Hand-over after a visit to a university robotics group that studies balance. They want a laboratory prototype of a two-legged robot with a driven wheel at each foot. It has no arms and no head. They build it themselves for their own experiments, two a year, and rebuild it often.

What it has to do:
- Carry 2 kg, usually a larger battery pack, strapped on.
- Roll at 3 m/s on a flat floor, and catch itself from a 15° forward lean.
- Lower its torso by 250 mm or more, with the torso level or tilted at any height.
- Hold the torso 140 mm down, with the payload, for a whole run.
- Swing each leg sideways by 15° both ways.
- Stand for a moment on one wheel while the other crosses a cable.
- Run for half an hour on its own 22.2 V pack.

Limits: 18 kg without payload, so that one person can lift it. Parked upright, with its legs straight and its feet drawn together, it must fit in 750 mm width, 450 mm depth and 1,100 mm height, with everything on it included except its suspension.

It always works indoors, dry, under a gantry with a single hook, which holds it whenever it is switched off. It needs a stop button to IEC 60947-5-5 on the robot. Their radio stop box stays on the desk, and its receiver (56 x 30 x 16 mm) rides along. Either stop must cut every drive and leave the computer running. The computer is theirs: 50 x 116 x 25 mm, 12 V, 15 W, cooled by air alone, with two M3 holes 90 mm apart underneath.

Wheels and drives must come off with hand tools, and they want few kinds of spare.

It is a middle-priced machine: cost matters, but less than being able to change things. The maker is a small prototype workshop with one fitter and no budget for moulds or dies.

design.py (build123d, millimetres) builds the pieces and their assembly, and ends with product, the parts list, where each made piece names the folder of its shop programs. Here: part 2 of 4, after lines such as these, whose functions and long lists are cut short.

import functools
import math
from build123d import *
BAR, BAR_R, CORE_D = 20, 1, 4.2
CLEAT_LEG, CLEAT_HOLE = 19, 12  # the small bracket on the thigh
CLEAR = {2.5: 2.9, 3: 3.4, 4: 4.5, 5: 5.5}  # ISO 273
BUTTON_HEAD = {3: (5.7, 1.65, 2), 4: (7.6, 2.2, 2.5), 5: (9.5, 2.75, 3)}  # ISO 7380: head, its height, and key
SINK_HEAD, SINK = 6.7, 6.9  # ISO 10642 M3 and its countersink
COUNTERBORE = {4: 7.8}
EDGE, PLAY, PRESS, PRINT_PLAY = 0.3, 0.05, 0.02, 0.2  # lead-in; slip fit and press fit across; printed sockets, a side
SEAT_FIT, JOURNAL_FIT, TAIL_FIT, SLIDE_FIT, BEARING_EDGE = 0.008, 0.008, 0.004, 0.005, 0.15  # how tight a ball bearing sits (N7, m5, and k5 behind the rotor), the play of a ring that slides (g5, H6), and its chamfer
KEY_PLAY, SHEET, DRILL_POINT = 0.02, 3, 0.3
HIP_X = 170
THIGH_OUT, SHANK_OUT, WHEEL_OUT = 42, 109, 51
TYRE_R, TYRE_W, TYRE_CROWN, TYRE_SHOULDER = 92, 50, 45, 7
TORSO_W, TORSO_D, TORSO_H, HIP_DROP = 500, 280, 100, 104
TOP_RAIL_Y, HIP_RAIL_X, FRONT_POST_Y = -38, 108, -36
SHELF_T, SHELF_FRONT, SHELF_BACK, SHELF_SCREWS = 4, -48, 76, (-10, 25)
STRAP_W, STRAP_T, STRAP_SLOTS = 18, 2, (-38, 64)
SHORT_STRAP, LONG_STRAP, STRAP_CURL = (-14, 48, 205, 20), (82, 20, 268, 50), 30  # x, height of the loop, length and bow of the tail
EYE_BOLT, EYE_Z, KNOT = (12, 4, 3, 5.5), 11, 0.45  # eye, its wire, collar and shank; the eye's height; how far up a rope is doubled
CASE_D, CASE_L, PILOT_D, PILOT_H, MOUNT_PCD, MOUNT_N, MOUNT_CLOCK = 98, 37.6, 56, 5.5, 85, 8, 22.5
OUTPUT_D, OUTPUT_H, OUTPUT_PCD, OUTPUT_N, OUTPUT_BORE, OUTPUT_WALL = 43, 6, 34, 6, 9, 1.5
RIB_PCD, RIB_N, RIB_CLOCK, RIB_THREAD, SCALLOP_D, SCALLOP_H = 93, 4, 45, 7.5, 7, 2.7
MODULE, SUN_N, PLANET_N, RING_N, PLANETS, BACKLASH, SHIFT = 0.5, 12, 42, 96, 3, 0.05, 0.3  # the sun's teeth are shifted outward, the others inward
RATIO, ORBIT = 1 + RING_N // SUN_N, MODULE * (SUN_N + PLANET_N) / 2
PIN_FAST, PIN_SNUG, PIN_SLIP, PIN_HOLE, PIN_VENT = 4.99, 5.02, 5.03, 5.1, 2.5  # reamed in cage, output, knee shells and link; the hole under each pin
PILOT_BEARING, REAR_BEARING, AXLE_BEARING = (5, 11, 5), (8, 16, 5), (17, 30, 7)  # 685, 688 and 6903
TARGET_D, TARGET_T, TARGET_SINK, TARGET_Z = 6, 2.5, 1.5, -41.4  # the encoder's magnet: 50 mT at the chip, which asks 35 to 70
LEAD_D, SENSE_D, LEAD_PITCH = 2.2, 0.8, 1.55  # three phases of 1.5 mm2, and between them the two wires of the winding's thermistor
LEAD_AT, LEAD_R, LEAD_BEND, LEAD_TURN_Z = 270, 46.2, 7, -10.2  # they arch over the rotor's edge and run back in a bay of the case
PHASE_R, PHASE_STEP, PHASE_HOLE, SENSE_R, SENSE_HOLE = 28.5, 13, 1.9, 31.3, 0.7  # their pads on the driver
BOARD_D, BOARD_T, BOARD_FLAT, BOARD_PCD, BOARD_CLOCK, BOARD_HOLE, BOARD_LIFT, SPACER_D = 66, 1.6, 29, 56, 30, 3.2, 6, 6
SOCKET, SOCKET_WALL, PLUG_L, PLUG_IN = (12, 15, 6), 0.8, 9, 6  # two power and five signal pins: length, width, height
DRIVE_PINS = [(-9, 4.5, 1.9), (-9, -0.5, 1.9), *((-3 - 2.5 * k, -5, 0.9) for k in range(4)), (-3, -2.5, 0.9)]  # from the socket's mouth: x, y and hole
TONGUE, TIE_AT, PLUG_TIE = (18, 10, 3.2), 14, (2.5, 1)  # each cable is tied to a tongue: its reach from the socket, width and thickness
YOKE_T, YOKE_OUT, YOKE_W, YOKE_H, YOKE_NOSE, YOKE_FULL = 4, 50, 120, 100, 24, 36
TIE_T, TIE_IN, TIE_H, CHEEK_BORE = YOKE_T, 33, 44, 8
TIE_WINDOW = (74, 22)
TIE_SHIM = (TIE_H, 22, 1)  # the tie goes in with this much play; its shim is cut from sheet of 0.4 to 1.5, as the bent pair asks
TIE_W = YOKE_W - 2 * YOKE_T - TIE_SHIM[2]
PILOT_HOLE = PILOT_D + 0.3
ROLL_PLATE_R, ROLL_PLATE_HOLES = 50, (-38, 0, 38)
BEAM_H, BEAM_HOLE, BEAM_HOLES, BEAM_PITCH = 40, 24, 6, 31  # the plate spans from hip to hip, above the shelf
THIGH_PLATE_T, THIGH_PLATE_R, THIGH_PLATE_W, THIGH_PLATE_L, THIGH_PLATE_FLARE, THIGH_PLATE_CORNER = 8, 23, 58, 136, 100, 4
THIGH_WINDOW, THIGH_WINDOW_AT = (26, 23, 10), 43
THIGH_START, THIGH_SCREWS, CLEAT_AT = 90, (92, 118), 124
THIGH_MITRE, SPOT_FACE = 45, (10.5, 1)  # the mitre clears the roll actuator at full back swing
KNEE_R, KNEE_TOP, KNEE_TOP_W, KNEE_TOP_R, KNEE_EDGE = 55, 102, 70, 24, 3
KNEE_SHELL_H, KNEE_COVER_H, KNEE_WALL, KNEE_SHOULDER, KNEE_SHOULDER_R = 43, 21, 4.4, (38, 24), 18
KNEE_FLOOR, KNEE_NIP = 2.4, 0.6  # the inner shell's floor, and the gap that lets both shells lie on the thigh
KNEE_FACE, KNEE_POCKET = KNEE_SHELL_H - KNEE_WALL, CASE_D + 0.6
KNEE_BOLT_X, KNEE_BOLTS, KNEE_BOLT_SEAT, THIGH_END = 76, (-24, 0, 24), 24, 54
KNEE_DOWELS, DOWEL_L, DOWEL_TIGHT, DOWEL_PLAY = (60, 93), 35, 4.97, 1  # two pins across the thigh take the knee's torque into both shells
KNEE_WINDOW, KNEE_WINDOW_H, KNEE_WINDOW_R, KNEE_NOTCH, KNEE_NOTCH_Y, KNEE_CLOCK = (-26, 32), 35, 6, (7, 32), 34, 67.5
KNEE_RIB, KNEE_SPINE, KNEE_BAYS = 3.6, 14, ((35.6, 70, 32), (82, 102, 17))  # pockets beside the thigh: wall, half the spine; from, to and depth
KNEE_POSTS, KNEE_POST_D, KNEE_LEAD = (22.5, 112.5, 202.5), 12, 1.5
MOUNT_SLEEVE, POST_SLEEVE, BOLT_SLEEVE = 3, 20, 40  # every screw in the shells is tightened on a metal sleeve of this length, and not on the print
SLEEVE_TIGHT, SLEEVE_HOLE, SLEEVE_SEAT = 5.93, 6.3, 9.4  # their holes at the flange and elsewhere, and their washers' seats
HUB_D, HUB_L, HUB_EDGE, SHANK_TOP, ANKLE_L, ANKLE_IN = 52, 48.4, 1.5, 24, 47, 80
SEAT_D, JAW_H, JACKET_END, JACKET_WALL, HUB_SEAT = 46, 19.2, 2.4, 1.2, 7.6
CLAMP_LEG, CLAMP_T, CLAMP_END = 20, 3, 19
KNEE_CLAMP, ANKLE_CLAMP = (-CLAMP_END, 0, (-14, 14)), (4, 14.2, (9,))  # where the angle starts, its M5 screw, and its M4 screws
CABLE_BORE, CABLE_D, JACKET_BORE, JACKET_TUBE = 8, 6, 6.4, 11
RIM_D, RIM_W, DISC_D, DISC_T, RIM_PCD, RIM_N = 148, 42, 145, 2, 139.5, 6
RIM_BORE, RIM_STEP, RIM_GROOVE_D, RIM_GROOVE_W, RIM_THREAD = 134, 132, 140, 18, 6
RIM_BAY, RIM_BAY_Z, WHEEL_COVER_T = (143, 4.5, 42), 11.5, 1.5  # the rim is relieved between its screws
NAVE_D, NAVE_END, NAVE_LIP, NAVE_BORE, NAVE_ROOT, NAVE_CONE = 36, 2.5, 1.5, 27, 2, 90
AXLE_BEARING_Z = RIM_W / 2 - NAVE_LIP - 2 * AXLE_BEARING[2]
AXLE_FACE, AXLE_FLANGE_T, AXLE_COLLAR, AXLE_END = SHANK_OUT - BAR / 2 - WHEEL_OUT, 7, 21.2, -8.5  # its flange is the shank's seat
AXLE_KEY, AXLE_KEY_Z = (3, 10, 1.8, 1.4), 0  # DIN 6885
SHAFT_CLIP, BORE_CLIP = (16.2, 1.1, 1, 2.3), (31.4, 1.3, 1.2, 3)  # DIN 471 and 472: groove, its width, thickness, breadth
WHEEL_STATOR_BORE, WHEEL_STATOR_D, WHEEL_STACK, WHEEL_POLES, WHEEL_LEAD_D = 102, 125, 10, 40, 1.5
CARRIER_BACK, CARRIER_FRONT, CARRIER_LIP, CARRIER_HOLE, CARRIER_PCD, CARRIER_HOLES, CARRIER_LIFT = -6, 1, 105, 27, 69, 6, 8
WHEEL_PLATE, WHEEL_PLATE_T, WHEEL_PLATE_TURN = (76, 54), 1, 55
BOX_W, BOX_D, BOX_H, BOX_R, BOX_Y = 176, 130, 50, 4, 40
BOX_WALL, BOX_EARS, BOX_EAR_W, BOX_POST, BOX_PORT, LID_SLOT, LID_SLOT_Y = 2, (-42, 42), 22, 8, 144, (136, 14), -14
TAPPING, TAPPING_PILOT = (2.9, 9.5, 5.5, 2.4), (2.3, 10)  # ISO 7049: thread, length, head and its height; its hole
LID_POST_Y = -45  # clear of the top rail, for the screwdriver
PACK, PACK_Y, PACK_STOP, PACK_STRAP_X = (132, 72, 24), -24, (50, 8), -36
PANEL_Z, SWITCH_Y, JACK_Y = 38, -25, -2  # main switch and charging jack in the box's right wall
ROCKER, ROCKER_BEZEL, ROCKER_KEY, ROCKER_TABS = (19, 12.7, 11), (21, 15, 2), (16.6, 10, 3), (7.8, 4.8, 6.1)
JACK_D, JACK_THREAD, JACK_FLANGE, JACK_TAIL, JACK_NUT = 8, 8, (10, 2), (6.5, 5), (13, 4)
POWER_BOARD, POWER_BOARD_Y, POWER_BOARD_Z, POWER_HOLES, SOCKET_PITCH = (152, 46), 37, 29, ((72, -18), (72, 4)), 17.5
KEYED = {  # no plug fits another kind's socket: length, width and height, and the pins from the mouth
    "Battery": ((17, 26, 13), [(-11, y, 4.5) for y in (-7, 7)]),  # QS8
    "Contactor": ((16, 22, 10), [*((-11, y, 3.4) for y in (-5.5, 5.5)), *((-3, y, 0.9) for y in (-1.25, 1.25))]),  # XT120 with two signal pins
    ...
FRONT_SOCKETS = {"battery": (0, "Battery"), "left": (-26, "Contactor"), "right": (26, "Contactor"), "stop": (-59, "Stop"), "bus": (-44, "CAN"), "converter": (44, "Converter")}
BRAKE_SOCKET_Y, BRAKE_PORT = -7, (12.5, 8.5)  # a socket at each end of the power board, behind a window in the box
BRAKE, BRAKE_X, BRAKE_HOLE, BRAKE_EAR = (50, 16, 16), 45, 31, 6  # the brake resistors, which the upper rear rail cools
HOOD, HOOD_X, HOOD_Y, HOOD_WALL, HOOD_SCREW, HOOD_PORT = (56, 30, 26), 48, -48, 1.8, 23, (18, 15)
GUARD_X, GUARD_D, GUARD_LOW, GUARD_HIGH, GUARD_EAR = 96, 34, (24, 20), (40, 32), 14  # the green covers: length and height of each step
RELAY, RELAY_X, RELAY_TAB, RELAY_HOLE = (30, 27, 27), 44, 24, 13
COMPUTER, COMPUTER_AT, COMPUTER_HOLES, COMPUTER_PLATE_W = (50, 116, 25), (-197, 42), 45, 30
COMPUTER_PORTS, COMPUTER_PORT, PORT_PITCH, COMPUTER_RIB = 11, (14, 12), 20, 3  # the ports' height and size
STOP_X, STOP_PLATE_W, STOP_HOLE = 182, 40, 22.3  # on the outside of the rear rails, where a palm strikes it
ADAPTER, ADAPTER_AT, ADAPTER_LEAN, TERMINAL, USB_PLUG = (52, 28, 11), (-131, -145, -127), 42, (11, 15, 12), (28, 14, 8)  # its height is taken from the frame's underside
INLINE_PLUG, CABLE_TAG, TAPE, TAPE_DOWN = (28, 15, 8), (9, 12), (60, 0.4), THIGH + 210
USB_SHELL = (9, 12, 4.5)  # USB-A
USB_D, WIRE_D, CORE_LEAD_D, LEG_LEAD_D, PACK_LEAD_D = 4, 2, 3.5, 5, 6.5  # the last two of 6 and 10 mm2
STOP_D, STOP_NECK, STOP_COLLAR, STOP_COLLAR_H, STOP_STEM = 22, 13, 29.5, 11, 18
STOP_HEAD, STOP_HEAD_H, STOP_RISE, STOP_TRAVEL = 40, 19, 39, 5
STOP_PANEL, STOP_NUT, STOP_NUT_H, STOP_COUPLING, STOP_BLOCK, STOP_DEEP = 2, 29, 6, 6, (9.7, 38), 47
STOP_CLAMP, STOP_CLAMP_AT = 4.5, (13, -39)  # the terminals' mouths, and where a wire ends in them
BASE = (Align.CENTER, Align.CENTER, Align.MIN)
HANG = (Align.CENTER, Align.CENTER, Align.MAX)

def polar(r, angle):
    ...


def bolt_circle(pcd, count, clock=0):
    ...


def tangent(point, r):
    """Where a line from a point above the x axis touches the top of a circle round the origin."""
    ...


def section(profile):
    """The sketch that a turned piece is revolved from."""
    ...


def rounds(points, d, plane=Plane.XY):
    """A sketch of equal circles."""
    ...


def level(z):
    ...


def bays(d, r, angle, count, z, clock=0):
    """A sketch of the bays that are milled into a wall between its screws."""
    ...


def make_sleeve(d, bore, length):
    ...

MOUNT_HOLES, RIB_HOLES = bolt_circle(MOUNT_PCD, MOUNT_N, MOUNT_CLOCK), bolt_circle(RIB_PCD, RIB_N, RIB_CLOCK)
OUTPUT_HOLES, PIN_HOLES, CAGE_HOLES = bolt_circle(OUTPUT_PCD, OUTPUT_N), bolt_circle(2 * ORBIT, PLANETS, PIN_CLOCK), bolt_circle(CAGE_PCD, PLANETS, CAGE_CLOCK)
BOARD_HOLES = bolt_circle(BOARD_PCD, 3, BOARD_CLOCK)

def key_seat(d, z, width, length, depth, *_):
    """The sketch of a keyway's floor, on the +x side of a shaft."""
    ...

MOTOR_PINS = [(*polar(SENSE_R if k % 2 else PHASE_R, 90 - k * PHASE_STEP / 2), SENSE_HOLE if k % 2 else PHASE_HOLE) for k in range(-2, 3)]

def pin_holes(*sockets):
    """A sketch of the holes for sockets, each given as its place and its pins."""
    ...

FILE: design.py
def make_strap(x, loop, tail, bow):
    """A closed loop through both slots of the shelf, with its creased tail hanging in front. z = 0 is the shelf's underside."""
    front, back, top, under = *STRAP_SLOTS, SHELF_T + 1, -STRAP_T / 2
    crease = (front - bow, -0.6 * tail)
    with BuildPart() as strap:
        with BuildSketch(Plane.YZ):
            with BuildLine():
                Line((back, under), (back, top))
                CenterArc((back - loop, top), loop, 0, 90)
                Line((back - loop, top + loop), (front + loop, top + loop))
                CenterArc((front + loop, top), loop, 90, 90)
                Line((front, top), (front, -STRAP_T))
                TangentArc((front, -STRAP_T), crease, tangent=(0, -1))
                TangentArc((front - bow + STRAP_CURL, -tail), crease, tangent=(0, 1))
            trace(line_width=STRAP_T)
            with Locations(crease):
                Circle(0.6 * STRAP_T)
            with Locations((front, under)):
                Rectangle(back - front + STRAP_T / 2, STRAP_T, align=(Align.MIN, Align.CENTER))
        extrude(amount=STRAP_W / 2, both=True)
    return strap.part


def make_eye_bolt():
    """M5; its ring stands across x."""
    d, wire, collar, shank = EYE_BOLT
    with BuildPart() as bolt:
        revolve(section([(0, -shank), (5, -shank, 0.5), (5, 0), (d, 0), (d, collar, 1), (0, collar)]), Axis.Z)
        with Locations((0, 0, EYE_Z)):
            Torus((d + wire) / 2, wire / 2, rotation=(0, 90, 0))
    return bolt.part


ROLL_HOLES = [(side * HIP_X + x, y) for side in (-1, 1) for x, y in MOUNT_HOLES]


def make_roll_plate():
    """Both roll actuators sit on z = 0. It is bolted to both rear posts, and its beam takes the roll torques from one hip to the other, so that no post is prised."""
    inner = HIP_RAIL_X - BAR / 2
    with BuildPart() as plate:
        with BuildSketch() as plan:
            Rectangle(2 * HIP_X, 2 * ROLL_PLATE_R)
            with Locations((0, ROLL_PLATE_R - BEAM_H)):
                Rectangle(2 * inner, 2 * ROLL_PLATE_R, align=(Align.CENTER, Align.MAX), mode=Mode.SUBTRACT)
            fillet(plan.vertices().filter_by_position(Axis.X, -inner - 1, inner + 1), BEAM_H / 5)
            with GridLocations(2 * HIP_X, 0, 2, 1):
                Circle(ROLL_PLATE_R)
                Circle(PILOT_HOLE / 2, mode=Mode.SUBTRACT)
            with Locations((0, ROLL_PLATE_R - BEAM_H / 2)), GridLocations(BEAM_PITCH, 0, BEAM_HOLES, 1):
                Circle(BEAM_HOLE / 2, mode=Mode.SUBTRACT)
            with Locations(*[(side * HIP_RAIL_X, y) for side in (-1, 1) for y in ROLL_PLATE_HOLES]):
                Circle(CLEAR[5] / 2, mode=Mode.SUBTRACT)
        extrude(amount=YOKE_T)
        with Locations(*[(x, y, YOKE_T) for x, y in ROLL_HOLES]):
            CounterSinkHole(CLEAR[3] / 2, SINK / 2, counter_sink_angle=90)
    return plate.part


# ================================================================ Leg

LINK_HOLES = bolt_circle(MOUNT_PCD, MOUNT_N)  # the actuator's mounting holes, where its plug points half a step aside
CHEEK_HOLES, CHEEK_PINS = bolt_circle(OUTPUT_PCD, OUTPUT_N, 90), bolt_circle(2 * ORBIT, PLANETS)


def channel(back, width, t, reach):
    """The plan of a U, bent with an inner radius of one thickness: the outside of its back at x = back, its legs running toward -x by reach."""
    with BuildSketch() as plan:
        for inset, mode in ((0, Mode.ADD), (t, Mode.SUBTRACT)):
            with BuildSketch(mode=Mode.PRIVATE) as side:
                with Locations((back - inset, 0)):
                    Rectangle(reach, width - 2 * inset, align=(Align.MAX, Align.CENTER))
                fillet(side.vertices().group_by(Axis.X)[-1], 2 * t - inset)
            add(side.sketch, mode=mode)
    return plan.sketch


def make_yoke():
    """x points outward and y along the roll axis. Both cheeks have the output's holes, so that one yoke serves both legs."""
    touch = tangent((YOKE_FULL, YOKE_H / 2), YOKE_NOSE)
    with BuildPart() as yoke:
        extrude(channel(YOKE_OUT, YOKE_W, YOKE_T, YOKE_OUT + YOKE_NOSE + 1), YOKE_H / 2, both=True)
        with BuildSketch(Plane.XZ):
            half = [(YOKE_OUT, YOKE_H / 2), (YOKE_FULL, YOKE_H / 2), touch]
            Polygon(*half, *[(x, -z) for x, z in reversed(half)], align=None)
            Circle(YOKE_NOSE)
        extrude(amount=YOKE_W, both=True, mode=Mode.INTERSECT)
        for holes, d in ((CHEEK_HOLES, CLEAR[5]), (CHEEK_PINS, PIN_HOLE), ([(0, 0)], CHEEK_BORE)):
            extrude(rounds(holes, d, Plane.XZ), YOKE_W, both=True, mode=Mode.SUBTRACT)
        side = Plane.YZ.offset(YOKE_OUT)
        extrude(rounds([(0, 0)], PILOT_HOLE, side), -YOKE_T, mode=Mode.SUBTRACT)
        with Locations(*[side * Pos(*hole) for hole in LINK_HOLES]):
            CounterSinkHole(CLEAR[3] / 2, SINK / 2, YOKE_T, 90)
    return yoke.part


def make_yoke_tie():
    """Closes the yoke to a frame. Its +y leg is clamped with the yoke to the roll output; its -y leg is tapped M5, and a straight driver reaches the output's screws through those holes."""
    with BuildPart() as tie:
        extrude(channel(TIE_IN, TIE_W, TIE_T, TIE_IN + TIE_H), TIE_H / 2, both=True)
        with BuildSketch(Plane.XZ):
            Rectangle(TIE_IN, TIE_H, align=(Align.MIN, Align.CENTER))
            Circle(TIE_H / 2)
        extrude(amount=YOKE_W, both=True, mode=Mode.INTERSECT)
        for reach, d in ((-YOKE_W, CLEAR[4]), (YOKE_W, 5)):
            extrude(rounds(CHEEK_HOLES, d, Plane.XZ), reach, mode=Mode.SUBTRACT)
        with BuildSketch(Plane.YZ.offset(TIE_IN)):
            SlotOverall(*TIE_WINDOW)
        extrude(amount=-TIE_T, mode=Mode.SUBTRACT)
    return tie.part


def make_yoke_shim():
    with BuildPart() as shim:
        add(make_sleeve(*TIE_SHIM))
        with Locations(*CHEEK_HOLES):
            Hole(CLEAR[5] / 2)
    return shim.part


CLEAT_HOLES = [(-CLEAT_AT, side * (BAR / 2 + CLEAT_HOLE)) for side in (-1, 1)]


def thigh_plate_outline():
    touch = tangent((-THIGH_PLATE_FLARE, THIGH_PLATE_W / 2), THIGH_PLATE_R)
    half = [touch, (-THIGH_PLATE_FLARE, THIGH_PLATE_W / 2), (-THIGH_PLATE_L, THIGH_PLATE_W / 2)]
    with BuildSketch() as plan:
        Polygon(*half, *[(x, -y) for x, y in reversed(half)], align=None)
        Circle(THIGH_PLATE_R)
        fillet(plan.vertices().group_by(Axis.X)[0], THIGH_PLATE_CORNER)
    return plan.sketch


def thigh_window(inset=0):
    with BuildSketch() as window:
        with Locations((-THIGH_WINDOW_AT, 0)):
            RectangleRounded(THIGH_WINDOW[0] - 2 * inset, THIGH_WINDOW[1] - 2 * inset, THIGH_WINDOW[2] - inset)
    return window.sketch


def make_thigh_plate():
    with BuildPart() as plate:
        extrude(thigh_plate_outline(), THIGH_PLATE_T)
        extrude(thigh_window(), THIGH_PLATE_T, mode=Mode.SUBTRACT)
        for holes, d in ((OUTPUT_HOLES, CLEAR[4]), (PIN_HOLES, PIN_HOLE), ([(-x, 0) for x in THIGH_SCREWS], CLEAR[5]), (CLEAT_HOLES, 5)):
            with Locations(*holes):
                Hole(d / 2)
        extrude(rounds([(-x, 0) for x in THIGH_SCREWS], SPOT_FACE[0], level(THIGH_PLATE_T)), -SPOT_FACE[1], mode=Mode.SUBTRACT)
    return plate.part


def knee_outline():
    half = [(KNEE_TOP, KNEE_TOP_W / 2), tangent((KNEE_TOP, KNEE_TOP_W / 2), KNEE_R)]
    with BuildSketch() as side:
        Polygon(*half, *[(x, -y) for x, y in reversed(half)], align=None)
        Circle(KNEE_R)
        fillet(side.vertices().group_by(Axis.X)[-1], KNEE_TOP_R)
    return side.sketch


@functools.cache
def knee_skin():
    """The outside of both shells: a drum that runs up into the thigh's socket, with a sloping shoulder outside."""
    run, fall = KNEE_SHOULDER
    with BuildPart() as skin:
        with BuildSketch(level(-KNEE_COVER_H)):
            add(knee_outline())
        extrude(amount=KNEE_COVER_H + KNEE_SHELL_H)
        with BuildSketch(Plane.XZ) as front:
            Polygon((-2 * KNEE_R, -KNEE_R), (KNEE_TOP + run, -KNEE_R), (KNEE_TOP + run, KNEE_SHELL_H - 2 * fall), (KNEE_TOP - run, KNEE_SHELL_H), (-2 * KNEE_R, KNEE_SHELL_H), align=None)
            fillet(front.vertices().group_by(Axis.Y)[-1].sort_by(Axis.X)[-1], KNEE_SHOULDER_R)
        extrude(amount=2 * KNEE_R, both=True, mode=Mode.INTERSECT)
        outer = [face for face in skin.faces() if face.normal_at().Z > 0.1]
        fillet([edge for edge in skin.edges() if sum(edge in face.edges() for face in outer) == 1], KNEE_EDGE)
        chamfer(skin.faces().sort_by(Axis.Z)[0].edges(), KNEE_EDGE / 2)
    return skin.part


KNEE_BOLT_HOLES, DOWEL_HOLES, DOWEL_DEPTH = [(KNEE_BOLT_X, y) for y in KNEE_BOLTS], [(x, 0) for x in KNEE_DOWELS], DOWEL_L / 2 + DOWEL_PLAY
KNEE_POST_HOLES, KNEE_VENTS = ([polar(RIB_PCD / 2, side * angle) for angle in KNEE_POSTS] for side in (-1, 1))
THIGH_SOCKET = (KNEE_TOP, BAR + 2 * PRINT_PLAY, BAR)
KNEE_POST_SEAT, KNEE_BACK_SEAT = KNEE_FACE - CASE_L - POST_SLEEVE, KNEE_BOLT_SEAT - BOLT_SLEEVE


def knee_bays(start, end):
    """A sketch of one pair of pockets in the face where the shells meet."""
    with BuildSketch() as sketch:
        add(knee_outline())
        offset(amount=-KNEE_RIB)
        with Locations((start, 0)):
            Rectangle(end - start, 2 * KNEE_R, align=(Align.MIN, Align.CENTER), mode=Mode.INTERSECT)
        Circle(KNEE_POCKET / 2 + KNEE_RIB, mode=Mode.SUBTRACT)
        Rectangle(2 * KNEE_TOP, 2 * KNEE_SPINE, mode=Mode.SUBTRACT)
    return sketch.sketch


def make_knee_shell():
    """The eight sleeves that are pressed into its wall and screwed tight on the actuator's flange take the motor's torque, with 5 MPa at its peak."""
    with BuildPart() as shell:
        add(knee_skin())
        split(bisect_by=Plane.XY, keep=Keep.TOP)
        extrude(rounds([(0, 0)], KNEE_POCKET), KNEE_FACE, mode=Mode.SUBTRACT)
        Cone(KNEE_POCKET / 2 + KNEE_LEAD, KNEE_POCKET / 2, KNEE_LEAD, align=BASE, mode=Mode.SUBTRACT)
        Hole(PILOT_D / 2 + PRINT_PLAY)
        with BuildSketch(Plane.XZ):
            with Locations((sum(KNEE_WINDOW) / 2, 0)):
                RectangleRounded(KNEE_WINDOW[1] - KNEE_WINDOW[0], 2 * KNEE_WINDOW_H, KNEE_WINDOW_R)
        extrude(amount=2 * KNEE_R, both=True, mode=Mode.SUBTRACT)
        with Locations((THIGH_END, 0)):
            Box(*THIGH_SOCKET, align=(Align.MIN, Align.CENTER, Align.CENTER), mode=Mode.SUBTRACT)
        for start, end, depth in KNEE_BAYS:
            extrude(knee_bays(start, end), depth, mode=Mode.SUBTRACT)
        extrude(rounds(DOWEL_HOLES, PIN_SLIP), DOWEL_DEPTH, mode=Mode.SUBTRACT)
        for holes, d, start, seat in ((LINK_HOLES, SLEEVE_TIGHT, KNEE_FACE, KNEE_FACE + MOUNT_SLEEVE), (KNEE_BOLT_HOLES, SLEEVE_HOLE, 0, KNEE_BOLT_SEAT)):
            extrude(rounds(holes, d, level(start)), KNEE_SHELL_H, mode=Mode.SUBTRACT)
            extrude(rounds(holes, SLEEVE_SEAT, level(seat)), KNEE_SHELL_H, mode=Mode.SUBTRACT)
    return shell.part


def make_knee_cover(side):
    """The inner shell. Its three posts reach the actuator's back; three more holes, and a notch on either side, let air and the cable out."""
    floor, back = KNEE_FLOOR - KNEE_COVER_H, KNEE_FACE - CASE_L
    with BuildPart() as cover:
        add(knee_skin())
        split(bisect_by=Plane.XY, keep=Keep.BOTTOM)
        extrude(rounds([(0, 0)], KNEE_POCKET), floor, mode=Mode.SUBTRACT)
        for start, end, _ in KNEE_BAYS:
            extrude(knee_bays(start, end), floor, mode=Mode.SUBTRACT)
        extrude(rounds(KNEE_POST_HOLES, KNEE_POST_D, level(floor)), -floor)
        with BuildSketch():
            with Locations(*KNEE_POST_HOLES):
                Circle(KNEE_POST_D / 2)
            Circle(CASE_D / 2, mode=Mode.INTERSECT)
        extrude(amount=back)
        with BuildSketch():
            with Locations(*[(sum(KNEE_NOTCH) / 2, flank * (KNEE_NOTCH_Y + KNEE_R / 2)) for flank in (-1, 1)]):
                RectangleRounded(KNEE_NOTCH[1] - KNEE_NOTCH[0], KNEE_R, KNEE_EDGE)
        extrude(amount=-KNEE_COVER_H, mode=Mode.SUBTRACT)
        with Locations((THIGH_END, 0)):
            Box(*THIGH_SOCKET, align=(Align.MIN, Align.CENTER, Align.CENTER), mode=Mode.SUBTRACT)
            Box(KNEE_TOP, 2 * KNEE_R, KNEE_NIP, align=(Align.MIN, Align.CENTER, Align.MAX), mode=Mode.SUBTRACT)
        extrude(rounds(DOWEL_HOLES, PIN_SLIP), -DOWEL_DEPTH, mode=Mode.SUBTRACT)
        for holes, d in ((KNEE_POST_HOLES + KNEE_BOLT_HOLES, SLEEVE_HOLE), (KNEE_VENTS, CLEAR[5])):
            extrude(rounds(holes, d, level(back)), -back - KNEE_COVER_H, mode=Mode.SUBTRACT)
        for holes, seat in ((KNEE_POST_HOLES, KNEE_POST_SEAT), (KNEE_BOLT_HOLES, KNEE_BACK_SEAT)):
            extrude(rounds(holes, SLEEVE_SEAT, level(seat)), -KNEE_COVER_H, mode=Mode.SUBTRACT)
        if side < 0:
            mirror(about=Plane.XZ, mode=Mode.REPLACE)
    return cover.part


HUB_IN = THIGH_OUT + KNEE_FACE + OUTPUT_H
SEAT_T = SHANK_OUT - BAR / 2 - HUB_IN
SEAT_PROFILE = [(0, 0), (SEAT_D, 0, EDGE), (SEAT_D, SEAT_T + JAW_H, EDGE), (0, SEAT_T + JAW_H)]
JAW_HOLES, SEAT_HOLES = [hole for hole in OUTPUT_HOLES if hole[1] < -BAR / 2], [hole for hole in OUTPUT_HOLES if hole[1] > -BAR / 2]


def clamp_holes(clamp, face, top, side):
    """The holes for one clamp's screws, with their diameters. face: the z that the shank lies on. Gives the sketches on z and on y."""
    return rounds([(clamp[1], 0)], top, level(face)), rounds([(x, face + BAR / 2) for x in clamp[2]], side, Plane.XZ)


def make_knee_seat():
    """Bolted to the knee's output; the shank lies on its face and against its jaw."""
    top, side = clamp_holes(KNEE_CLAMP, SEAT_T, 5, 4)
    with BuildPart() as seat:
        revolve(section(SEAT_PROFILE), Axis.Z)
        with Locations((0, -BAR / 2, SEAT_T)):
            Box(SEAT_D, SEAT_D, JAW_H, align=(Align.CENTER, Align.MIN, Align.MIN), mode=Mode.SUBTRACT)
        for holes, d in ((OUTPUT_HOLES, CLEAR[4]), (PIN_HOLES, PIN_HOLE)):
            extrude(rounds(holes, d), SEAT_T + JAW_H, mode=Mode.SUBTRACT)
        extrude(rounds(SEAT_HOLES, COUNTERBORE[4], level(HUB_SEAT)), SEAT_T, mode=Mode.SUBTRACT)
        extrude(top, -SEAT_T, mode=Mode.SUBTRACT)
        extrude(side, SEAT_D, mode=Mode.SUBTRACT)
    return seat.part


@functools.cache
def angle_section():
    """Angle 20 x 20 x 3, lying round the shank's corner at +x, +y."""
    heel = BAR / 2 + CLAMP_T
    with BuildSketch() as sketch:
        with Locations((heel, heel)):
            Rectangle(CLAMP_LEG, CLAMP_LEG, align=(Align.MAX, Align.MAX))
        Rectangle(BAR, BAR, mode=Mode.SUBTRACT)
    return sketch.sketch


def make_clamp(start, top, sides):
    """A length of angle along z, which spreads the screws' load over the profile's slots. The M5 passes along y."""
    with BuildPart() as clamp:
        extrude(angle_section(), CLAMP_END - start)
        extrude(rounds([(0, top - start)], CLEAR[5], Plane.XZ), -BAR, mode=Mode.SUBTRACT)
        extrude(rounds([(0, x - start) for x in sides], CLEAR[4], Plane.YZ), BAR, mode=Mode.SUBTRACT)
    return clamp.part


def make_jacket(length, face, clamp, through):
    """A cup, open toward z = 0, with ways in for the shank and its screws. The angle is bonded to the boss round the M5."""
    bore, head, socket = SEAT_D + 2 * PRINT_PLAY, BUTTON_HEAD[5][0] + 1, BAR + 2 * PRINT_PLAY
    top, side = clamp_holes(clamp, face, head, COUNTERBORE[4])
    with BuildPart() as jacket:
        revolve(section([(bore, 0, EDGE), (HUB_D, 0, 2 * EDGE), (HUB_D, length, HUB_EDGE), (0, length), (0, length - JACKET_END), (bore, length - JACKET_END)]), Axis.Z)
        extrude(rounds([(clamp[1], 0)], head + 3 * JACKET_WALL, level(length - JACKET_END)), face + BAR + CLAMP_T - length + JACKET_END)
        with Locations((0 if through else HUB_D, 0, face + BAR / 2)):
            Box(2 * HUB_D, socket, socket, mode=Mode.SUBTRACT)
        extrude(top, length, mode=Mode.SUBTRACT)
        extrude(side, -HUB_D, mode=Mode.SUBTRACT)
        chamfer([edge for edge in jacket.edges(Select.LAST) if edge.geom_type == GeomType.BSPLINE and Vector(*tuple(edge @ 0.5)[:2]).length > HUB_D / 2 - EDGE], 2 * EDGE)
    return jacket.part


def make_knee_hub():
    """The shank passes right through it. Its end has a hole for the key over each of the seat's screws."""
    with BuildPart() as hub:
        add(make_jacket(HUB_L, SEAT_T, KNEE_CLAMP, True))
        extrude(rounds(OUTPUT_HOLES, CLEAR[4], level(HUB_L)), -JACKET_END, mode=Mode.SUBTRACT)
    return hub.part


def make_ankle():
    """The shank ends on a flat of the tube that guards the wheel's cable, so that the wheel comes off with its hub and its lead."""
    face = SHANK_OUT - BAR / 2 - ANKLE_IN
    with BuildPart() as ankle:
        add(make_jacket(ANKLE_L, face, ANKLE_CLAMP, False))
        with BuildSketch(level(ANKLE_L)):
            Circle(JACKET_TUBE / 2)
            with Locations((ANKLE_CLAMP[0], 0)):
                Rectangle(BAR, BAR, align=(Align.MIN, Align.CENTER), mode=Mode.SUBTRACT)
        extrude(amount=face + PRINT_PLAY - ANKLE_L)
        with Locations((0, 0, ANKLE_L)):
            CounterSinkHole(JACKET_BORE / 2, JACKET_BORE / 2 + HUB_EDGE, counter_sink_angle=90)
    return ankle.part


# ================================================================ Wheel with its hub motor

RIM_HOLES, DISC_Z = bolt_circle(RIM_PCD, RIM_N), RIM_W / 2 - DISC_T
BORE_CLIP_Z, SHAFT_CLIP_Z = AXLE_BEARING_Z - BORE_CLIP[2], CARRIER_BACK - SHAFT_CLIP[2]
WHEEL_BOARD_Z = CARRIER_BACK - CARRIER_LIFT - BOARD_T

RIM_PROFILE = [
    (DISC_D + PLAY, RIM_W / 2), (RIM_D, RIM_W / 2, EDGE), (RIM_D, RIM_GROOVE_W / 2), (RIM_GROOVE_D, RIM_GROOVE_W / 2), (RIM_GROOVE_D, -RIM_GROOVE_W / 2), (RIM_D, -RIM_GROOVE_W / 2),
    (RIM_D, -RIM_W / 2, EDGE), (DISC_D + PLAY, -RIM_W / 2), (DISC_D + PLAY, -DISC_Z), (RIM_STEP, -DISC_Z), (RIM_STEP, -WHEEL_STACK / 2 - 1), (RIM_BORE + PLAY, -WHEEL_STACK / 2 - 1),
    (RIM_BORE + PLAY, DISC_Z, EDGE), (DISC_D + PLAY, DISC_Z)]
NAVE_PROFILE = [
    (NAVE_BORE, RIM_W / 2), (DISC_D, RIM_W / 2), (DISC_D, DISC_Z, EDGE), (NAVE_CONE, DISC_Z), (NAVE_D, DISC_Z - NAVE_ROOT), (NAVE_D, NAVE_END, EDGE), (AXLE_BEARING[1] - SEAT_FIT, NAVE_END, EDGE),
    (AXLE_BEARING[1] - SEAT_FIT, AXLE_BEARING_Z - BORE_CLIP[1]), (BORE_CLIP[0], AXLE_BEARING_Z - BORE_CLIP[1]), (BORE_CLIP[0], AXLE_BEARING_Z), (AXLE_BEARING[1] - SEAT_FIT, AXLE_BEARING_Z),
    (AXLE_BEARING[1] - SEAT_FIT, RIM_W / 2 - NAVE_LIP), (NAVE_BORE, RIM_W / 2 - NAVE_LIP)]
AXLE_PROFILE = [
    (CABLE_BORE, AXLE_FACE + JAW_H), (SEAT_D, AXLE_FACE + JAW_H, EDGE), (SEAT_D, AXLE_FACE - AXLE_FLANGE_T, EDGE), (AXLE_COLLAR, AXLE_FACE - AXLE_FLANGE_T, HUB_EDGE),
    (AXLE_COLLAR, RIM_W / 2 - NAVE_LIP), (AXLE_BEARING[0] + JOURNAL_FIT, RIM_W / 2 - NAVE_LIP), (AXLE_BEARING[0] + JOURNAL_FIT, CARRIER_BACK), (SHAFT_CLIP[0], CARRIER_BACK),
    (SHAFT_CLIP[0], CARRIER_BACK - SHAFT_CLIP[1]), (AXLE_BEARING[0] + JOURNAL_FIT, CARRIER_BACK - SHAFT_CLIP[1]), (AXLE_BEARING[0] + JOURNAL_FIT, AXLE_END, EDGE), (CABLE_BORE, AXLE_END, EDGE)]
CARRIER_PROFILE = [
    (AXLE_BEARING[0] + PLAY, AXLE_BEARING_Z, 0.15), (AXLE_COLLAR, AXLE_BEARING_Z), (AXLE_COLLAR, CARRIER_FRONT), (WHEEL_STATOR_BORE - PLAY, CARRIER_FRONT, EDGE), (WHEEL_STATOR_BORE - PLAY, -WHEEL_STACK / 2),
    (CARRIER_LIP, -WHEEL_STACK / 2), (CARRIER_LIP, CARRIER_BACK), (AXLE_BEARING[0] + PLAY, CARRIER_BACK)]


def make_tyre():
    """A rib inside lies in the rim's groove."""
    with BuildPart() as tyre:
        with BuildSketch(Plane.XZ) as cut:
            with Locations((TYRE_R - TYRE_CROWN, 0)):
                Circle(TYRE_CROWN)
            with Locations((RIM_D / 2, 0)):
                Rectangle(TYRE_R, TYRE_W, align=(Align.MIN, Align.CENTER), mode=Mode.INTERSECT)
            fillet(cut.vertices().group_by(Axis.X)[1], TYRE_SHOULDER)
            chamfer(cut.vertices().group_by(Axis.X)[0], (TYRE_W - RIM_W) / 2 - 1)
            with Locations((RIM_GROOVE_D / 2, 0)):
                Rectangle(RIM_D - RIM_GROOVE_D, RIM_GROOVE_W, align=(Align.MIN, Align.CENTER))
        revolve(axis=Axis.Z)
    return tyre.part


def make_rim():
    with BuildPart() as rim:
        revolve(section(RIM_PROFILE), Axis.Z)
        for side in (-1, 1):
            extrude(rounds(RIM_HOLES, 3, level(side * DISC_Z)), -side * RIM_THREAD, mode=Mode.SUBTRACT)
            extrude(bays(*RIM_BAY, RIM_N, side * RIM_BAY_Z, 180 / RIM_N), side * RIM_W, mode=Mode.SUBTRACT)
    return rim.part


def make_wheel_nave():
    """The outer cover, which thickens toward the seat of both bearings."""
    with BuildPart() as nave:
        revolve(section(NAVE_PROFILE), Axis.Z)
        with Locations(*RIM_HOLES):
            Hole(CLEAR[3] / 2)
    return nave.part


def make_wheel_cover():
    """The inner cover; the encoder's magnet is bonded in its middle."""
    with BuildPart() as cover:
        with BuildSketch():
            Circle(DISC_D / 2 - 0.1)
            Circle(TARGET_D / 2 + 0.1, mode=Mode.SUBTRACT)
            with Locations(*RIM_HOLES):
                Circle(CLEAR[3] / 2, mode=Mode.SUBTRACT)
        extrude(amount=WHEEL_COVER_T)
    return cover.part


def make_wheel_plate():
    """Closes the magnet's hole."""
    with BuildPart() as plate:
        with BuildSketch():
            RectangleRounded(*WHEEL_PLATE, 2)
        extrude(amount=WHEEL_PLATE_T)
    return plate.part


def make_axle():
    """The shank's foot lies on its flange and against its jaw."""
    top, side = clamp_holes(ANKLE_CLAMP, AXLE_FACE, 5, 4)
    with BuildPart() as axle:
        revolve(section(AXLE_PROFILE), Axis.Z)
        with BuildSketch(level(AXLE_FACE)):
            Circle(SEAT_D)
            with Locations((0, -BAR / 2)):
                Rectangle(SEAT_D, SEAT_D, align=(Align.MIN, Align.MAX), mode=Mode.SUBTRACT)
        extrude(amount=JAW_H, mode=Mode.SUBTRACT)
        with Locations((0, 0, AXLE_FACE)):
            Cone(CABLE_BORE / 2, CABLE_BORE / 2 + EDGE, EDGE, align=HANG, mode=Mode.SUBTRACT)
        extrude(top, -AXLE_FLANGE_T, mode=Mode.SUBTRACT)
        extrude(side, SEAT_D, mode=Mode.SUBTRACT)
        extrude(key_seat(AXLE_BEARING[0], AXLE_KEY_Z, *AXLE_KEY), AXLE_KEY[0], mode=Mode.SUBTRACT)
    return axle.part


def make_stator_carrier():
    with BuildPart() as carrier:
        revolve(section(CARRIER_PROFILE), Axis.Z)
        for holes, d in ((bolt_circle(CARRIER_PCD, CARRIER_HOLES), CARRIER_HOLE), (BOARD_HOLES, 3)):
            with Locations(*holes):
                Hole(d / 2)
        Box(AXLE_BEARING[0] / 2 + AXLE_KEY[3], AXLE_KEY[0] + KEY_PLAY, RIM_W, align=(Align.MIN, Align.CENTER, Align.CENTER), mode=Mode.SUBTRACT)
    return carrier.part


# ================================================================ Electrics

LID_HOLES = [(side * (BOX_W / 2 - BOX_R - 1), y) for side in (-1, 1) for y in (LID_POST_Y, BOX_D / 2 - BOX_R - 1)]
BOX_PANEL = Plane.YZ.offset(BOX_W / 2)
EAR_HOLES = [(side * HIP_RAIL_X, y) for side in (-1, 1) for y in BOX_EARS]
POWER_BOARD_HOLES = [(side * x, y) for side in (-1, 1) for x, y in POWER_HOLES]

HOOD_HOLES = [(side * HOOD_SCREW, 0) for side in (-1, 1)]
REAR_PLACES = [Pos((k - 3.5) * SOCKET_PITCH, POWER_BOARD[1] / 2) * Rot(0, 0, 90) for k in range(8)]  # the sockets' mouths on the power board
FRONT_PLACES = {name: Pos(x, -POWER_BOARD[1] / 2) * Rot(0, 0, -90) for name, (x, _) in FRONT_SOCKETS.items()}
FRONT_KINDS = {name: KEYED[kind] for name, (_, kind) in FRONT_SOCKETS.items()}
END_PLACES = [Pos(side * POWER_BOARD[0] / 2, BRAKE_SOCKET_Y) * Rot(0, 0, 90 - 90 * side) for side in (-1, 1)]
GUARD_L = GUARD_LOW[0] + GUARD_HIGH[0]
GUARD_HOLES = [(-GUARD_EAR / 2, 0), (GUARD_L + GUARD_EAR / 2, 0)]
REAR_RAIL_Y = TORSO_D / 2 - BAR / 2


def make_power_box():
    """Holds the pack and the power board; its ears are screwed to the hip rails."""
    bosses = [(x, y + POWER_BOARD_Y) for x, y in POWER_BOARD_HOLES]
    with BuildPart() as box:
        with BuildSketch():
            RectangleRounded(BOX_W, BOX_D, BOX_R)
        extrude(amount=BOX_H)
        with BuildSketch():
            with Locations(*[(0, y) for y in BOX_EARS]):
                RectangleRounded(2 * HIP_RAIL_X + BAR, BOX_EAR_W, BOX_R)
        extrude(amount=SHEET)
        with BuildSketch(level(BOX_WALL)):
            RectangleRounded(BOX_W - 2 * BOX_WALL, BOX_D - 2 * BOX_WALL, BOX_R - BOX_WALL)
        extrude(amount=BOX_H, mode=Mode.SUBTRACT)
        for holes, top in ((LID_HOLES, BOX_H), (bosses, POWER_BOARD_Z)):
            extrude(rounds(holes, BOX_POST), top)
            extrude(rounds(holes, TAPPING_PILOT[0], level(top)), -TAPPING_PILOT[1], mode=Mode.SUBTRACT)
        with Locations((0, BOX_D / 2, POWER_BOARD_Z)):
            Box(BOX_PORT, 2 * BOX_WALL + 1, BOX_H, align=BASE, mode=Mode.SUBTRACT)
        with Locations((0, POWER_BOARD_Y + BRAKE_SOCKET_Y, POWER_BOARD_Z)):
            Box(BOX_W, *BRAKE_PORT, align=BASE, mode=Mode.SUBTRACT)
        extrude(rounds(EAR_HOLES, CLEAR[5]), SHEET, mode=Mode.SUBTRACT)
        with BuildSketch(level(POWER_BOARD_Z + BOARD_T - PRINT_PLAY)):  # a ledge with a tongue for each cable
            with Locations((0, BOX_D / 2 - BOX_WALL)):
                Rectangle(BOX_PORT, 3 * BOX_WALL, align=(Align.CENTER, Align.MIN))
            with Locations(*[Pos(0, POWER_BOARD_Y) * place * Pos(TONGUE[0], 0) for place in REAR_PLACES]):
                Rectangle(TONGUE[0] - BOX_R, TONGUE[1], align=(Align.MAX, Align.CENTER))
        extrude(amount=-TONGUE[2])
        with Locations((0, PACK_Y, BOX_WALL)), GridLocations(PACK[0] + 2 * EDGE + BOX_WALL, 0, 2, 1):
            Box(BOX_WALL, *PACK_STOP, align=BASE)
        with Locations((PACK_STRAP_X, PACK_Y)), GridLocations(0, PACK[1] + STRAP_T, 1, 2):
            Box(STRAP_W + 2, STRAP_T + 1, BOX_WALL, align=BASE, mode=Mode.SUBTRACT)
        with BuildSketch(BOX_PANEL):
            with Locations((SWITCH_Y, PANEL_Z)):
                Rectangle(ROCKER[0] + PRINT_PLAY, ROCKER[1] + PRINT_PLAY)
            with Locations((JACK_Y, PANEL_Z)):
                Circle(JACK_D / 2 + PRINT_PLAY)
        extrude(amount=-BOX_WALL, mode=Mode.SUBTRACT)
    return box.part


def make_pack_strap():
    """Drawn tight round the pack and the floor under it."""
    with BuildPart() as strap:
        with BuildSketch(Plane.YZ):
            with Locations((0, (BOX_WALL + PACK[2]) / 2)):
                RectangleRounded(PACK[1] + 2 * STRAP_T, BOX_WALL + PACK[2] + 2 * STRAP_T, STRAP_T)
                Rectangle(PACK[1], BOX_WALL + PACK[2], mode=Mode.SUBTRACT)
        extrude(amount=STRAP_W / 2, both=True)
    return strap.part


def make_rocker():
    """z = 0 is the panel's face."""
    with BuildPart() as switch:
        Box(*ROCKER, align=HANG)
        Box(*ROCKER_BEZEL, align=BASE)
        with Locations((0, 0, -ROCKER[2])):
            Box(*ROCKER_TABS, align=HANG)
        with BuildSketch(Plane.XZ):
            with Locations((0, ROCKER_BEZEL[2])):
                Polygon((-ROCKER_KEY[0] / 2, 0), (ROCKER_KEY[0] / 2, 0), (ROCKER_KEY[0] / 2, ROCKER_KEY[2]), (-ROCKER_KEY[0] / 2, 1), align=None)
        extrude(amount=ROCKER_KEY[1] / 2, both=True)
    return switch.part


def make_jack():
    """For a 5.5 x 2.1 plug; M8 x 1."""
    (flange, high), (tail, long) = JACK_FLANGE, JACK_TAIL
    with BuildPart() as jack:
        revolve(section([(0, -JACK_THREAD - long), (tail, -JACK_THREAD - long), (tail, -JACK_THREAD), (JACK_D, -JACK_THREAD), (JACK_D, 0), (flange, 0), (flange, high),
                         (5.7, high), (5.7, -JACK_THREAD), (2.1, -JACK_THREAD), (2.1, 0), (0, 0)]), Axis.Z)
    return jack.part


def make_jack_nut():
    with BuildPart() as nut:
        with BuildSketch():
            RegularPolygon(JACK_NUT[0] / 2, 6, major_radius=False)
            Circle(JACK_D / 2, mode=Mode.SUBTRACT)
        extrude(amount=JACK_NUT[1])
    return nut.part


def make_lid():
    with BuildPart() as lid:
        with BuildSketch():
            RectangleRounded(BOX_W, BOX_D, BOX_R)
            with Locations((0, LID_SLOT_Y)):
                SlotOverall(*LID_SLOT, mode=Mode.SUBTRACT)
            with Locations(*LID_HOLES, *[(side * HOOD_X + x, HOOD_Y) for side in (-1, 1) for x, _ in HOOD_HOLES]):
                Circle(CLEAR[3] / 2, mode=Mode.SUBTRACT)
        extrude(amount=BOX_WALL)
    return lid.part


def make_hood():
    wide, deep, high = HOOD
    with BuildPart() as hood:
        for wall, mode in ((0, Mode.ADD), (HOOD_WALL, Mode.SUBTRACT)):
            with BuildSketch():
                RectangleRounded(wide - 2 * wall, deep - 2 * wall, 3 - wall)
            extrude(amount=high - wall, mode=mode)
        extrude(rounds(HOOD_HOLES, BOX_POST), high - HOOD_WALL)
        extrude(rounds(HOOD_HOLES, TAPPING_PILOT[0]), TAPPING_PILOT[1], mode=Mode.SUBTRACT)
        with Locations((0, deep / 2)):
            Box(HOOD_PORT[0], 3 * HOOD_WALL, HOOD_PORT[1], align=BASE, mode=Mode.SUBTRACT)
    return hood.part


def make_guard(side):
    """The stepped cover of one leg's contactor, open at the back for its cable."""
    def outline(wall):
        with BuildSketch(Plane.XZ.offset(GUARD_D / 2 - wall)) as sketch:
            for start, high in ((0, GUARD_LOW[1]), (GUARD_LOW[0], GUARD_HIGH[1])):
                with Locations((start + wall, 0)):
                    Rectangle(GUARD_L - start - 2 * wall, high - wall, align=(Align.MIN, Align.MIN))
        return sketch.sketch

    with BuildPart() as guard:
        extrude(outline(0), -GUARD_D)
        with Locations((GUARD_L / 2, 0)):
            Box(GUARD_L + 2 * GUARD_EAR, GUARD_D, SHEET, align=BASE)
        extrude(outline(HOOD_WALL), -GUARD_D, mode=Mode.SUBTRACT)
        extrude(rounds(GUARD_HOLES, CLEAR[5]), SHEET, mode=Mode.SUBTRACT)
        if side < 0:
            mirror(about=Plane.YZ, mode=Mode.REPLACE)
    return guard.part


def make_power_board():
    with BuildPart() as board:
        with BuildSketch():
            Rectangle(*POWER_BOARD)
            with Locations(*POWER_BOARD_HOLES):
                Circle(BOARD_HOLE / 2, mode=Mode.SUBTRACT)
        extrude(amount=BOARD_T)
        extrude(pin_holes(*((place, DRIVE_PINS) for place in REAR_PLACES), *((place, KEYED["Brake"][1]) for place in END_PLACES),
                          *((place, FRONT_KINDS[name][1]) for name, place in FRONT_PLACES.items())), BOARD_T, mode=Mode.SUBTRACT)
    return board.part


def make_computer_plate():
    """Spans from the top rail to the rear rail; its origin lies under the computer's middle."""
    ends = [TOP_RAIL_Y - COMPUTER_AT[1], REAR_RAIL_Y - COMPUTER_AT[1]]
    with BuildPart() as plate:
        with BuildSketch():
            with Locations((0, sum(ends) / 2)):
                RectangleRounded(COMPUTER_PLATE_W, ends[1] - ends[0] + BAR, 3)
            for ys, d in ((ends, CLEAR[5]), ((-COMPUTER_HOLES, COMPUTER_HOLES), CLEAR[3])):
                with Locations(*[(0, y) for y in ys]):
                    Circle(d / 2, mode=Mode.SUBTRACT)
        extrude(amount=SHEET)
    return plate.part


def make_stop_plate():
    with BuildPart() as plate:
        with BuildSketch():
            RectangleRounded(STOP_PLATE_W, TORSO_H, 3)
            Circle(STOP_HOLE / 2, mode=Mode.SUBTRACT)
            with GridLocations(0, TORSO_H - BAR, 1, 2):
                Circle(CLEAR[5] / 2, mode=Mode.SUBTRACT)
        extrude(amount=SHEET)
    return plate.part


def make_case(size, radius=2):
    """A bought module in a plain case."""
    with BuildPart() as case:
        with BuildSketch():
            RectangleRounded(size[0], size[1], radius)
        extrude(amount=size[2])
    return case.part


def make_computer():
    wide, deep, high = COMPUTER
    with BuildPart() as computer:
        add(make_case(COMPUTER, 4))
        with BuildSketch(level(high)):  # cooling ribs
            with GridLocations(2 * COMPUTER_RIB, 0, 7, 1):
                Rectangle(COMPUTER_RIB, deep - 4 * COMPUTER_RIB)
        extrude(amount=-COMPUTER_RIB, mode=Mode.SUBTRACT)
        with BuildSketch(Plane.YZ.offset(-wide / 2)):  # USB, network and supply ports
            with Locations((0, COMPUTER_PORTS)), GridLocations(PORT_PITCH, 0, 5, 1):
                Rectangle(*COMPUTER_PORT)
        extrude(amount=3, mode=Mode.SUBTRACT)
        extrude(rounds([(0, -COMPUTER_HOLES), (0, COMPUTER_HOLES)], 3), 7, mode=Mode.SUBTRACT)
    return computer.part


def make_relay():
    """With a tab for one screw; the origin is the tab's hole."""
    with BuildPart() as relay:
        with Locations((RELAY_X - RELAY_HOLE, 0)):
            Box(*RELAY, align=BASE)
        with BuildSketch():
            with Locations((RELAY_TAB / 4, 0)):
                SlotCenterToCenter(RELAY_TAB / 2, 14)
            Circle(CLEAR[5] / 2, mode=Mode.SUBTRACT)
        extrude(amount=SHEET)
    return relay.part


def make_brake_resistor():
    """A ribbed aluminium case along x, with an ear at each end."""
    length, wide, high = BRAKE
    with BuildPart() as resistor:
        Box(*BRAKE, align=BASE)
        with Locations((0, 0, high)), GridLocations(0, wide / 4, 1, 3):
            Box(length, wide / 8, high / 8, align=HANG, mode=Mode.SUBTRACT)
        with BuildSketch():
            RectangleRounded(2 * (BRAKE_HOLE + BRAKE_EAR), wide, BRAKE_EAR)
            with GridLocations(2 * BRAKE_HOLE, 0, 2, 1):
                Circle(CLEAR[5] / 2, mode=Mode.SUBTRACT)
        extrude(amount=SHEET)
    return resistor.part


def make_stop_body():
    """z = 0 is the panel's face."""
    with BuildPart() as body:
        Cylinder(STOP_COLLAR / 2, STOP_COLLAR_H, align=BASE)
        fillet(body.edges().group_by(Axis.Z)[-1], 1.2)
        Cylinder(STOP_D / 2, STOP_NECK, align=HANG)
        with Locations((0, 0, STOP_COLLAR_H)):
            Hole((STOP_STEM + EDGE) / 2, STOP_TRAVEL + 1)
    return body.part


def make_stop_head():
    with BuildPart() as head:
        with Locations((0, 0, STOP_RISE)):
            Cylinder(STOP_HEAD / 2, STOP_HEAD_H, align=HANG)
        fillet(head.edges().group_by(Axis.Z)[-1], STOP_HEAD_H / 2)
        fillet(head.edges().group_by(Axis.Z)[0], 1.5)
        with Locations((0, 0, STOP_COLLAR_H - 0.8)):
            Cylinder(STOP_STEM / 2, STOP_HEAD_H, align=BASE)
    return head.part


def make_stop_nut():
    with BuildPart() as nut:
        with BuildSketch(level(-STOP_PANEL)):
            Circle(STOP_NUT / 2)
            with PolarLocations(STOP_NUT / 2, 12):
                Circle(STOP_NUT / 20, mode=Mode.SUBTRACT)
            Circle(STOP_D / 2, mode=Mode.SUBTRACT)
        extrude(amount=-STOP_NUT_H)
    return nut.part


def make_stop_contacts():
    """The coupling on the body's end, with one contact block; a wire goes into each end of the block."""
    with BuildPart() as contacts:
        with BuildSketch(level(-STOP_NECK)):
            RectangleRounded(STOP_COLLAR, STOP_COLLAR, 2)
        extrude(amount=-STOP_COUPLING)
        with Locations((0, 0, -STOP_DEEP)):
            Box(*STOP_BLOCK, STOP_DEEP - STOP_NECK - STOP_COUPLING, align=BASE)
        with Locations(*[(0, side * STOP_BLOCK[1] / 2, STOP_CLAMP_AT[1]) for side in (-1, 1)]):
            Box(STOP_CLAMP, STOP_BLOCK[1] - 2 * STOP_CLAMP_AT[0], STOP_CLAMP, mode=Mode.SUBTRACT)
        extrude(rounds([(0, side * STOP_CLAMP_AT[0]) for side in (-1, 1)], STOP_CLAMP + 2, level(-STOP_DEEP)), 1, mode=Mode.SUBTRACT)
    return contacts.part


def make_tapping_screw():
    d, length, head, high = TAPPING
    with BuildPart() as screw:
        revolve(section([(0, -length), (d, 0.8 * d - length), (d, 0), (head, 0), (head, high, 1), (0, high)]), Axis.Z)
        with BuildSketch(level(high)):
            Rectangle(3, 0.7)
            Rectangle(0.7, 3)
        extrude(amount=-high / 2, mode=Mode.SUBTRACT)
    return screw.part


def make_adapter():
    """Along x, with its USB socket at the -x end."""
    with BuildPart() as adapter:
        Box(*ADAPTER)
        fillet(adapter.edges().filter_by(Axis.X), 3)
        extrude(usb_shell(-ADAPTER[0] / 2), USB_SHELL[0], mode=Mode.SUBTRACT)
    return adapter.part


def usb_shell(x, tight=0):
    with BuildSketch(Plane.YZ.offset(x)) as sketch:
        Rectangle(USB_SHELL[1] + tight, USB_SHELL[2] + tight)
    return sketch.sketch


def make_terminal():
    """Three poles; its back lies on x = 0."""
    length, width, high = TERMINAL
    with BuildPart() as terminal:
        Box(*TERMINAL, align=(Align.MIN, Align.CENTER, Align.CENTER))
        extrude(rounds([(length / 2, k * width / 3) for k in (-1, 0, 1)], 3.5, level(high / 2)), -2, mode=Mode.SUBTRACT)
    return terminal.part


def make_usb_plug():
    """Its grip lies along -x."""
    length, width, high = USB_PLUG
    with BuildPart() as plug:
        Box(*USB_PLUG, align=(Align.MAX, Align.CENTER, Align.CENTER))
        chamfer(plug.edges().filter_by(Axis.Z).group_by(Axis.X)[0], (width - USB_D) / 2 - 1)
        extrude(rounds([(0, 0)], USB_D, Plane.YZ.offset(-2)), -length, mode=Mode.SUBTRACT)
        extrude(usb_shell(0, PRESS), USB_SHELL[0])
    return plug.part


def make_inline_plug():
    """Along x; one cable ends in each half."""
    with BuildPart() as plug:
        with BuildSketch(Plane.YZ) as end:
            Rectangle(*INLINE_PLUG[1:])
            chamfer(end.vertices().group_by(Axis.X)[-1], 2.5)
            Circle(CABLE_D / 2, mode=Mode.SUBTRACT)
        extrude(amount=INLINE_PLUG[0] / 2, both=True)
    return plug.part


def make_cable_tie(wide, thick, deep, broad):
    """A tie, or a wrap of tape: round a bar that is so deep and broad, and the cable on its +x face."""
    with BuildPart() as tie:
        with BuildSketch():
            for grow, mode in ((thick, Mode.ADD), (0, Mode.SUBTRACT)):
                x, y = deep / 2 + grow, broad / 2 + grow
                half = [(-x, y), (x, y), (x + CABLE_D + PRINT_PLAY, CABLE_D / 3 + grow / 2)]
                Polygon(*half, *[(x, -y) for x, y in reversed(half)], align=None, mode=mode)
        extrude(amount=wide / 2, both=True)
    return tie.part


# ================================================================ Placing the copies

PLACES, BODIES = {}, {"torso": []}
JOINS, JOINTS, COUPLES, DRIVES, CABLES = [], [], [], [], []
FLIP = Rot(180, 0, 0)
UP, DOWN, ALONG, BACK = (0, 0, 1), (0, 0, -1), (1, 0, 0), (-1, 0, 0)


def put(piece, place, body="torso"):
    """Places one more copy, and gives its name."""
    PLACES.setdefault(piece, []).append(place)
    name = f"{piece}-{len(PLACES[piece])}"
    BODIES.setdefault(body, []).append(name)
    return name


def put_all(piece, frame, points, z, body="torso", turn=Rot()):
    return [put(piece, frame * Pos(x, y, z) * turn, body) for x, y in points]


def copies(piece, shape):
    return [place * shape for place in PLACES[piece]]


def spot(frame, *point):
    return [round(v, 3) for v in (frame * Pos(*point)).position]


def way(frame, *direction):
    return [round(v, 5) for v in (frame * Pos(*direction)).position - frame.position]


def step(names, frame=Location(), *moves):
    """Puts copies in. Each move is (x, y, z) in that frame, from their place outward."""
    entry = {"put": [names] if isinstance(names, str) else list(names)}
    if len(moves) == 1:
        entry |= {"from": way(frame, *Vector(moves[0]).normalized()), "travel": Vector(moves[0]).length}
    elif moves:
        entry["path"] = [way(frame, *move) for move in moves]
    return entry


def group(name, *steps):
    return {"group": name, "steps": list(steps)}


def hinge(name, on, moves, frame, span=None):
    JOINTS.append({"name": name, "type": "hinge", "on": on, "moves": moves, "at": spot(frame, 0, 0, 0), "axis": way(frame, *UP), **({"range": span} if span else {})})


def via(body, frame, at, along=None):
    """A point that a cable passes, with its direction there where that is fixed."""
    return body, Vector(spot(frame, *at)), along and Vector(way(frame, *along))


def cable(d, finish, *points):
    """Between its fixed directions a cable runs fair through its points."""
    through = []
    for k, (body, at, along) in enumerate(points):
        if along is None:
            chords = [b[1] - a[1] for a, b in zip(points[max(k - 1, 0):k + 1], points[max(k, 1):k + 2])]
            along = sum((chord / chord.length ** 2 for chord in chords), Vector())
        through.append([body, [round(v, 2) for v in at], [round(v, 4) for v in along.normalized()]])
    CABLES.append({"d": d, "finish": finish, "through": through})


def motor_wires(body, frame, d, r, end_z, *start):
    """Phases and thermistor, side by side: from their start in the plane y = 0, along the axis at x = r, and in to their pads on the driver."""
    for k, (colour, (across, out, hole)) in enumerate(zip(("red", "white", "yellow", "white", "blue"), MOTOR_PINS), -2):
        own, thick = frame * Pos(0, -k * LEAD_PITCH), d if hole == PHASE_HOLE else SENSE_D
        cable(thick, f"{colour} rubber", *(via(body, own, (x, 0, z), along) for x, z, along in start), via(body, own, (r, 0, end_z + LEAD_BEND), DOWN),
              via(body, own, (r - LEAD_BEND, 0, end_z), BACK), via(body, frame, (out, -across, end_z)))


def ball_bearing(size, frame, inner_body, outer_body):
    return [put(f"Bearing {size} inner ring", frame, inner_body), put(f"Bearing {size} outer ring", frame, outer_body)]


def driver(frame, body):
    """A driver board with its socket, as steps of a group; and where its plug goes."""
    mouth = frame * Pos(BOARD_FLAT, 0, BOARD_T)
    board, socket = put("Driver board", frame, body), put("Drive socket", mouth, body)
    plug = put("Drive plug", mouth, body)
    JOINS.extend([[socket, board, "solder"], [plug, socket, "press"]])  # the plug is held by its spring contacts
    return [step(board), step(socket, frame, (0, 0, 15)), step(plug, frame, (15, 0, 0))], mouth


def plug_tie(mouth, holder, body, side):
    """Ties a cable to the tongue that lies above (1) or below (-1) its plug, and gives the step."""
    z = SOCKET[2] / 2 + side * (CABLE_D / 2 + PRINT_PLAY + TONGUE[2] / 2)
    tie = put("Plug tie", mouth * Location(Plane((TIE_AT, 0, z), x_dir=(0, 0, -side), z_dir=ALONG)), body)
    JOINS.append([tie, holder, "tie"])
    return {"put": [tie], "in_place": "tied"}
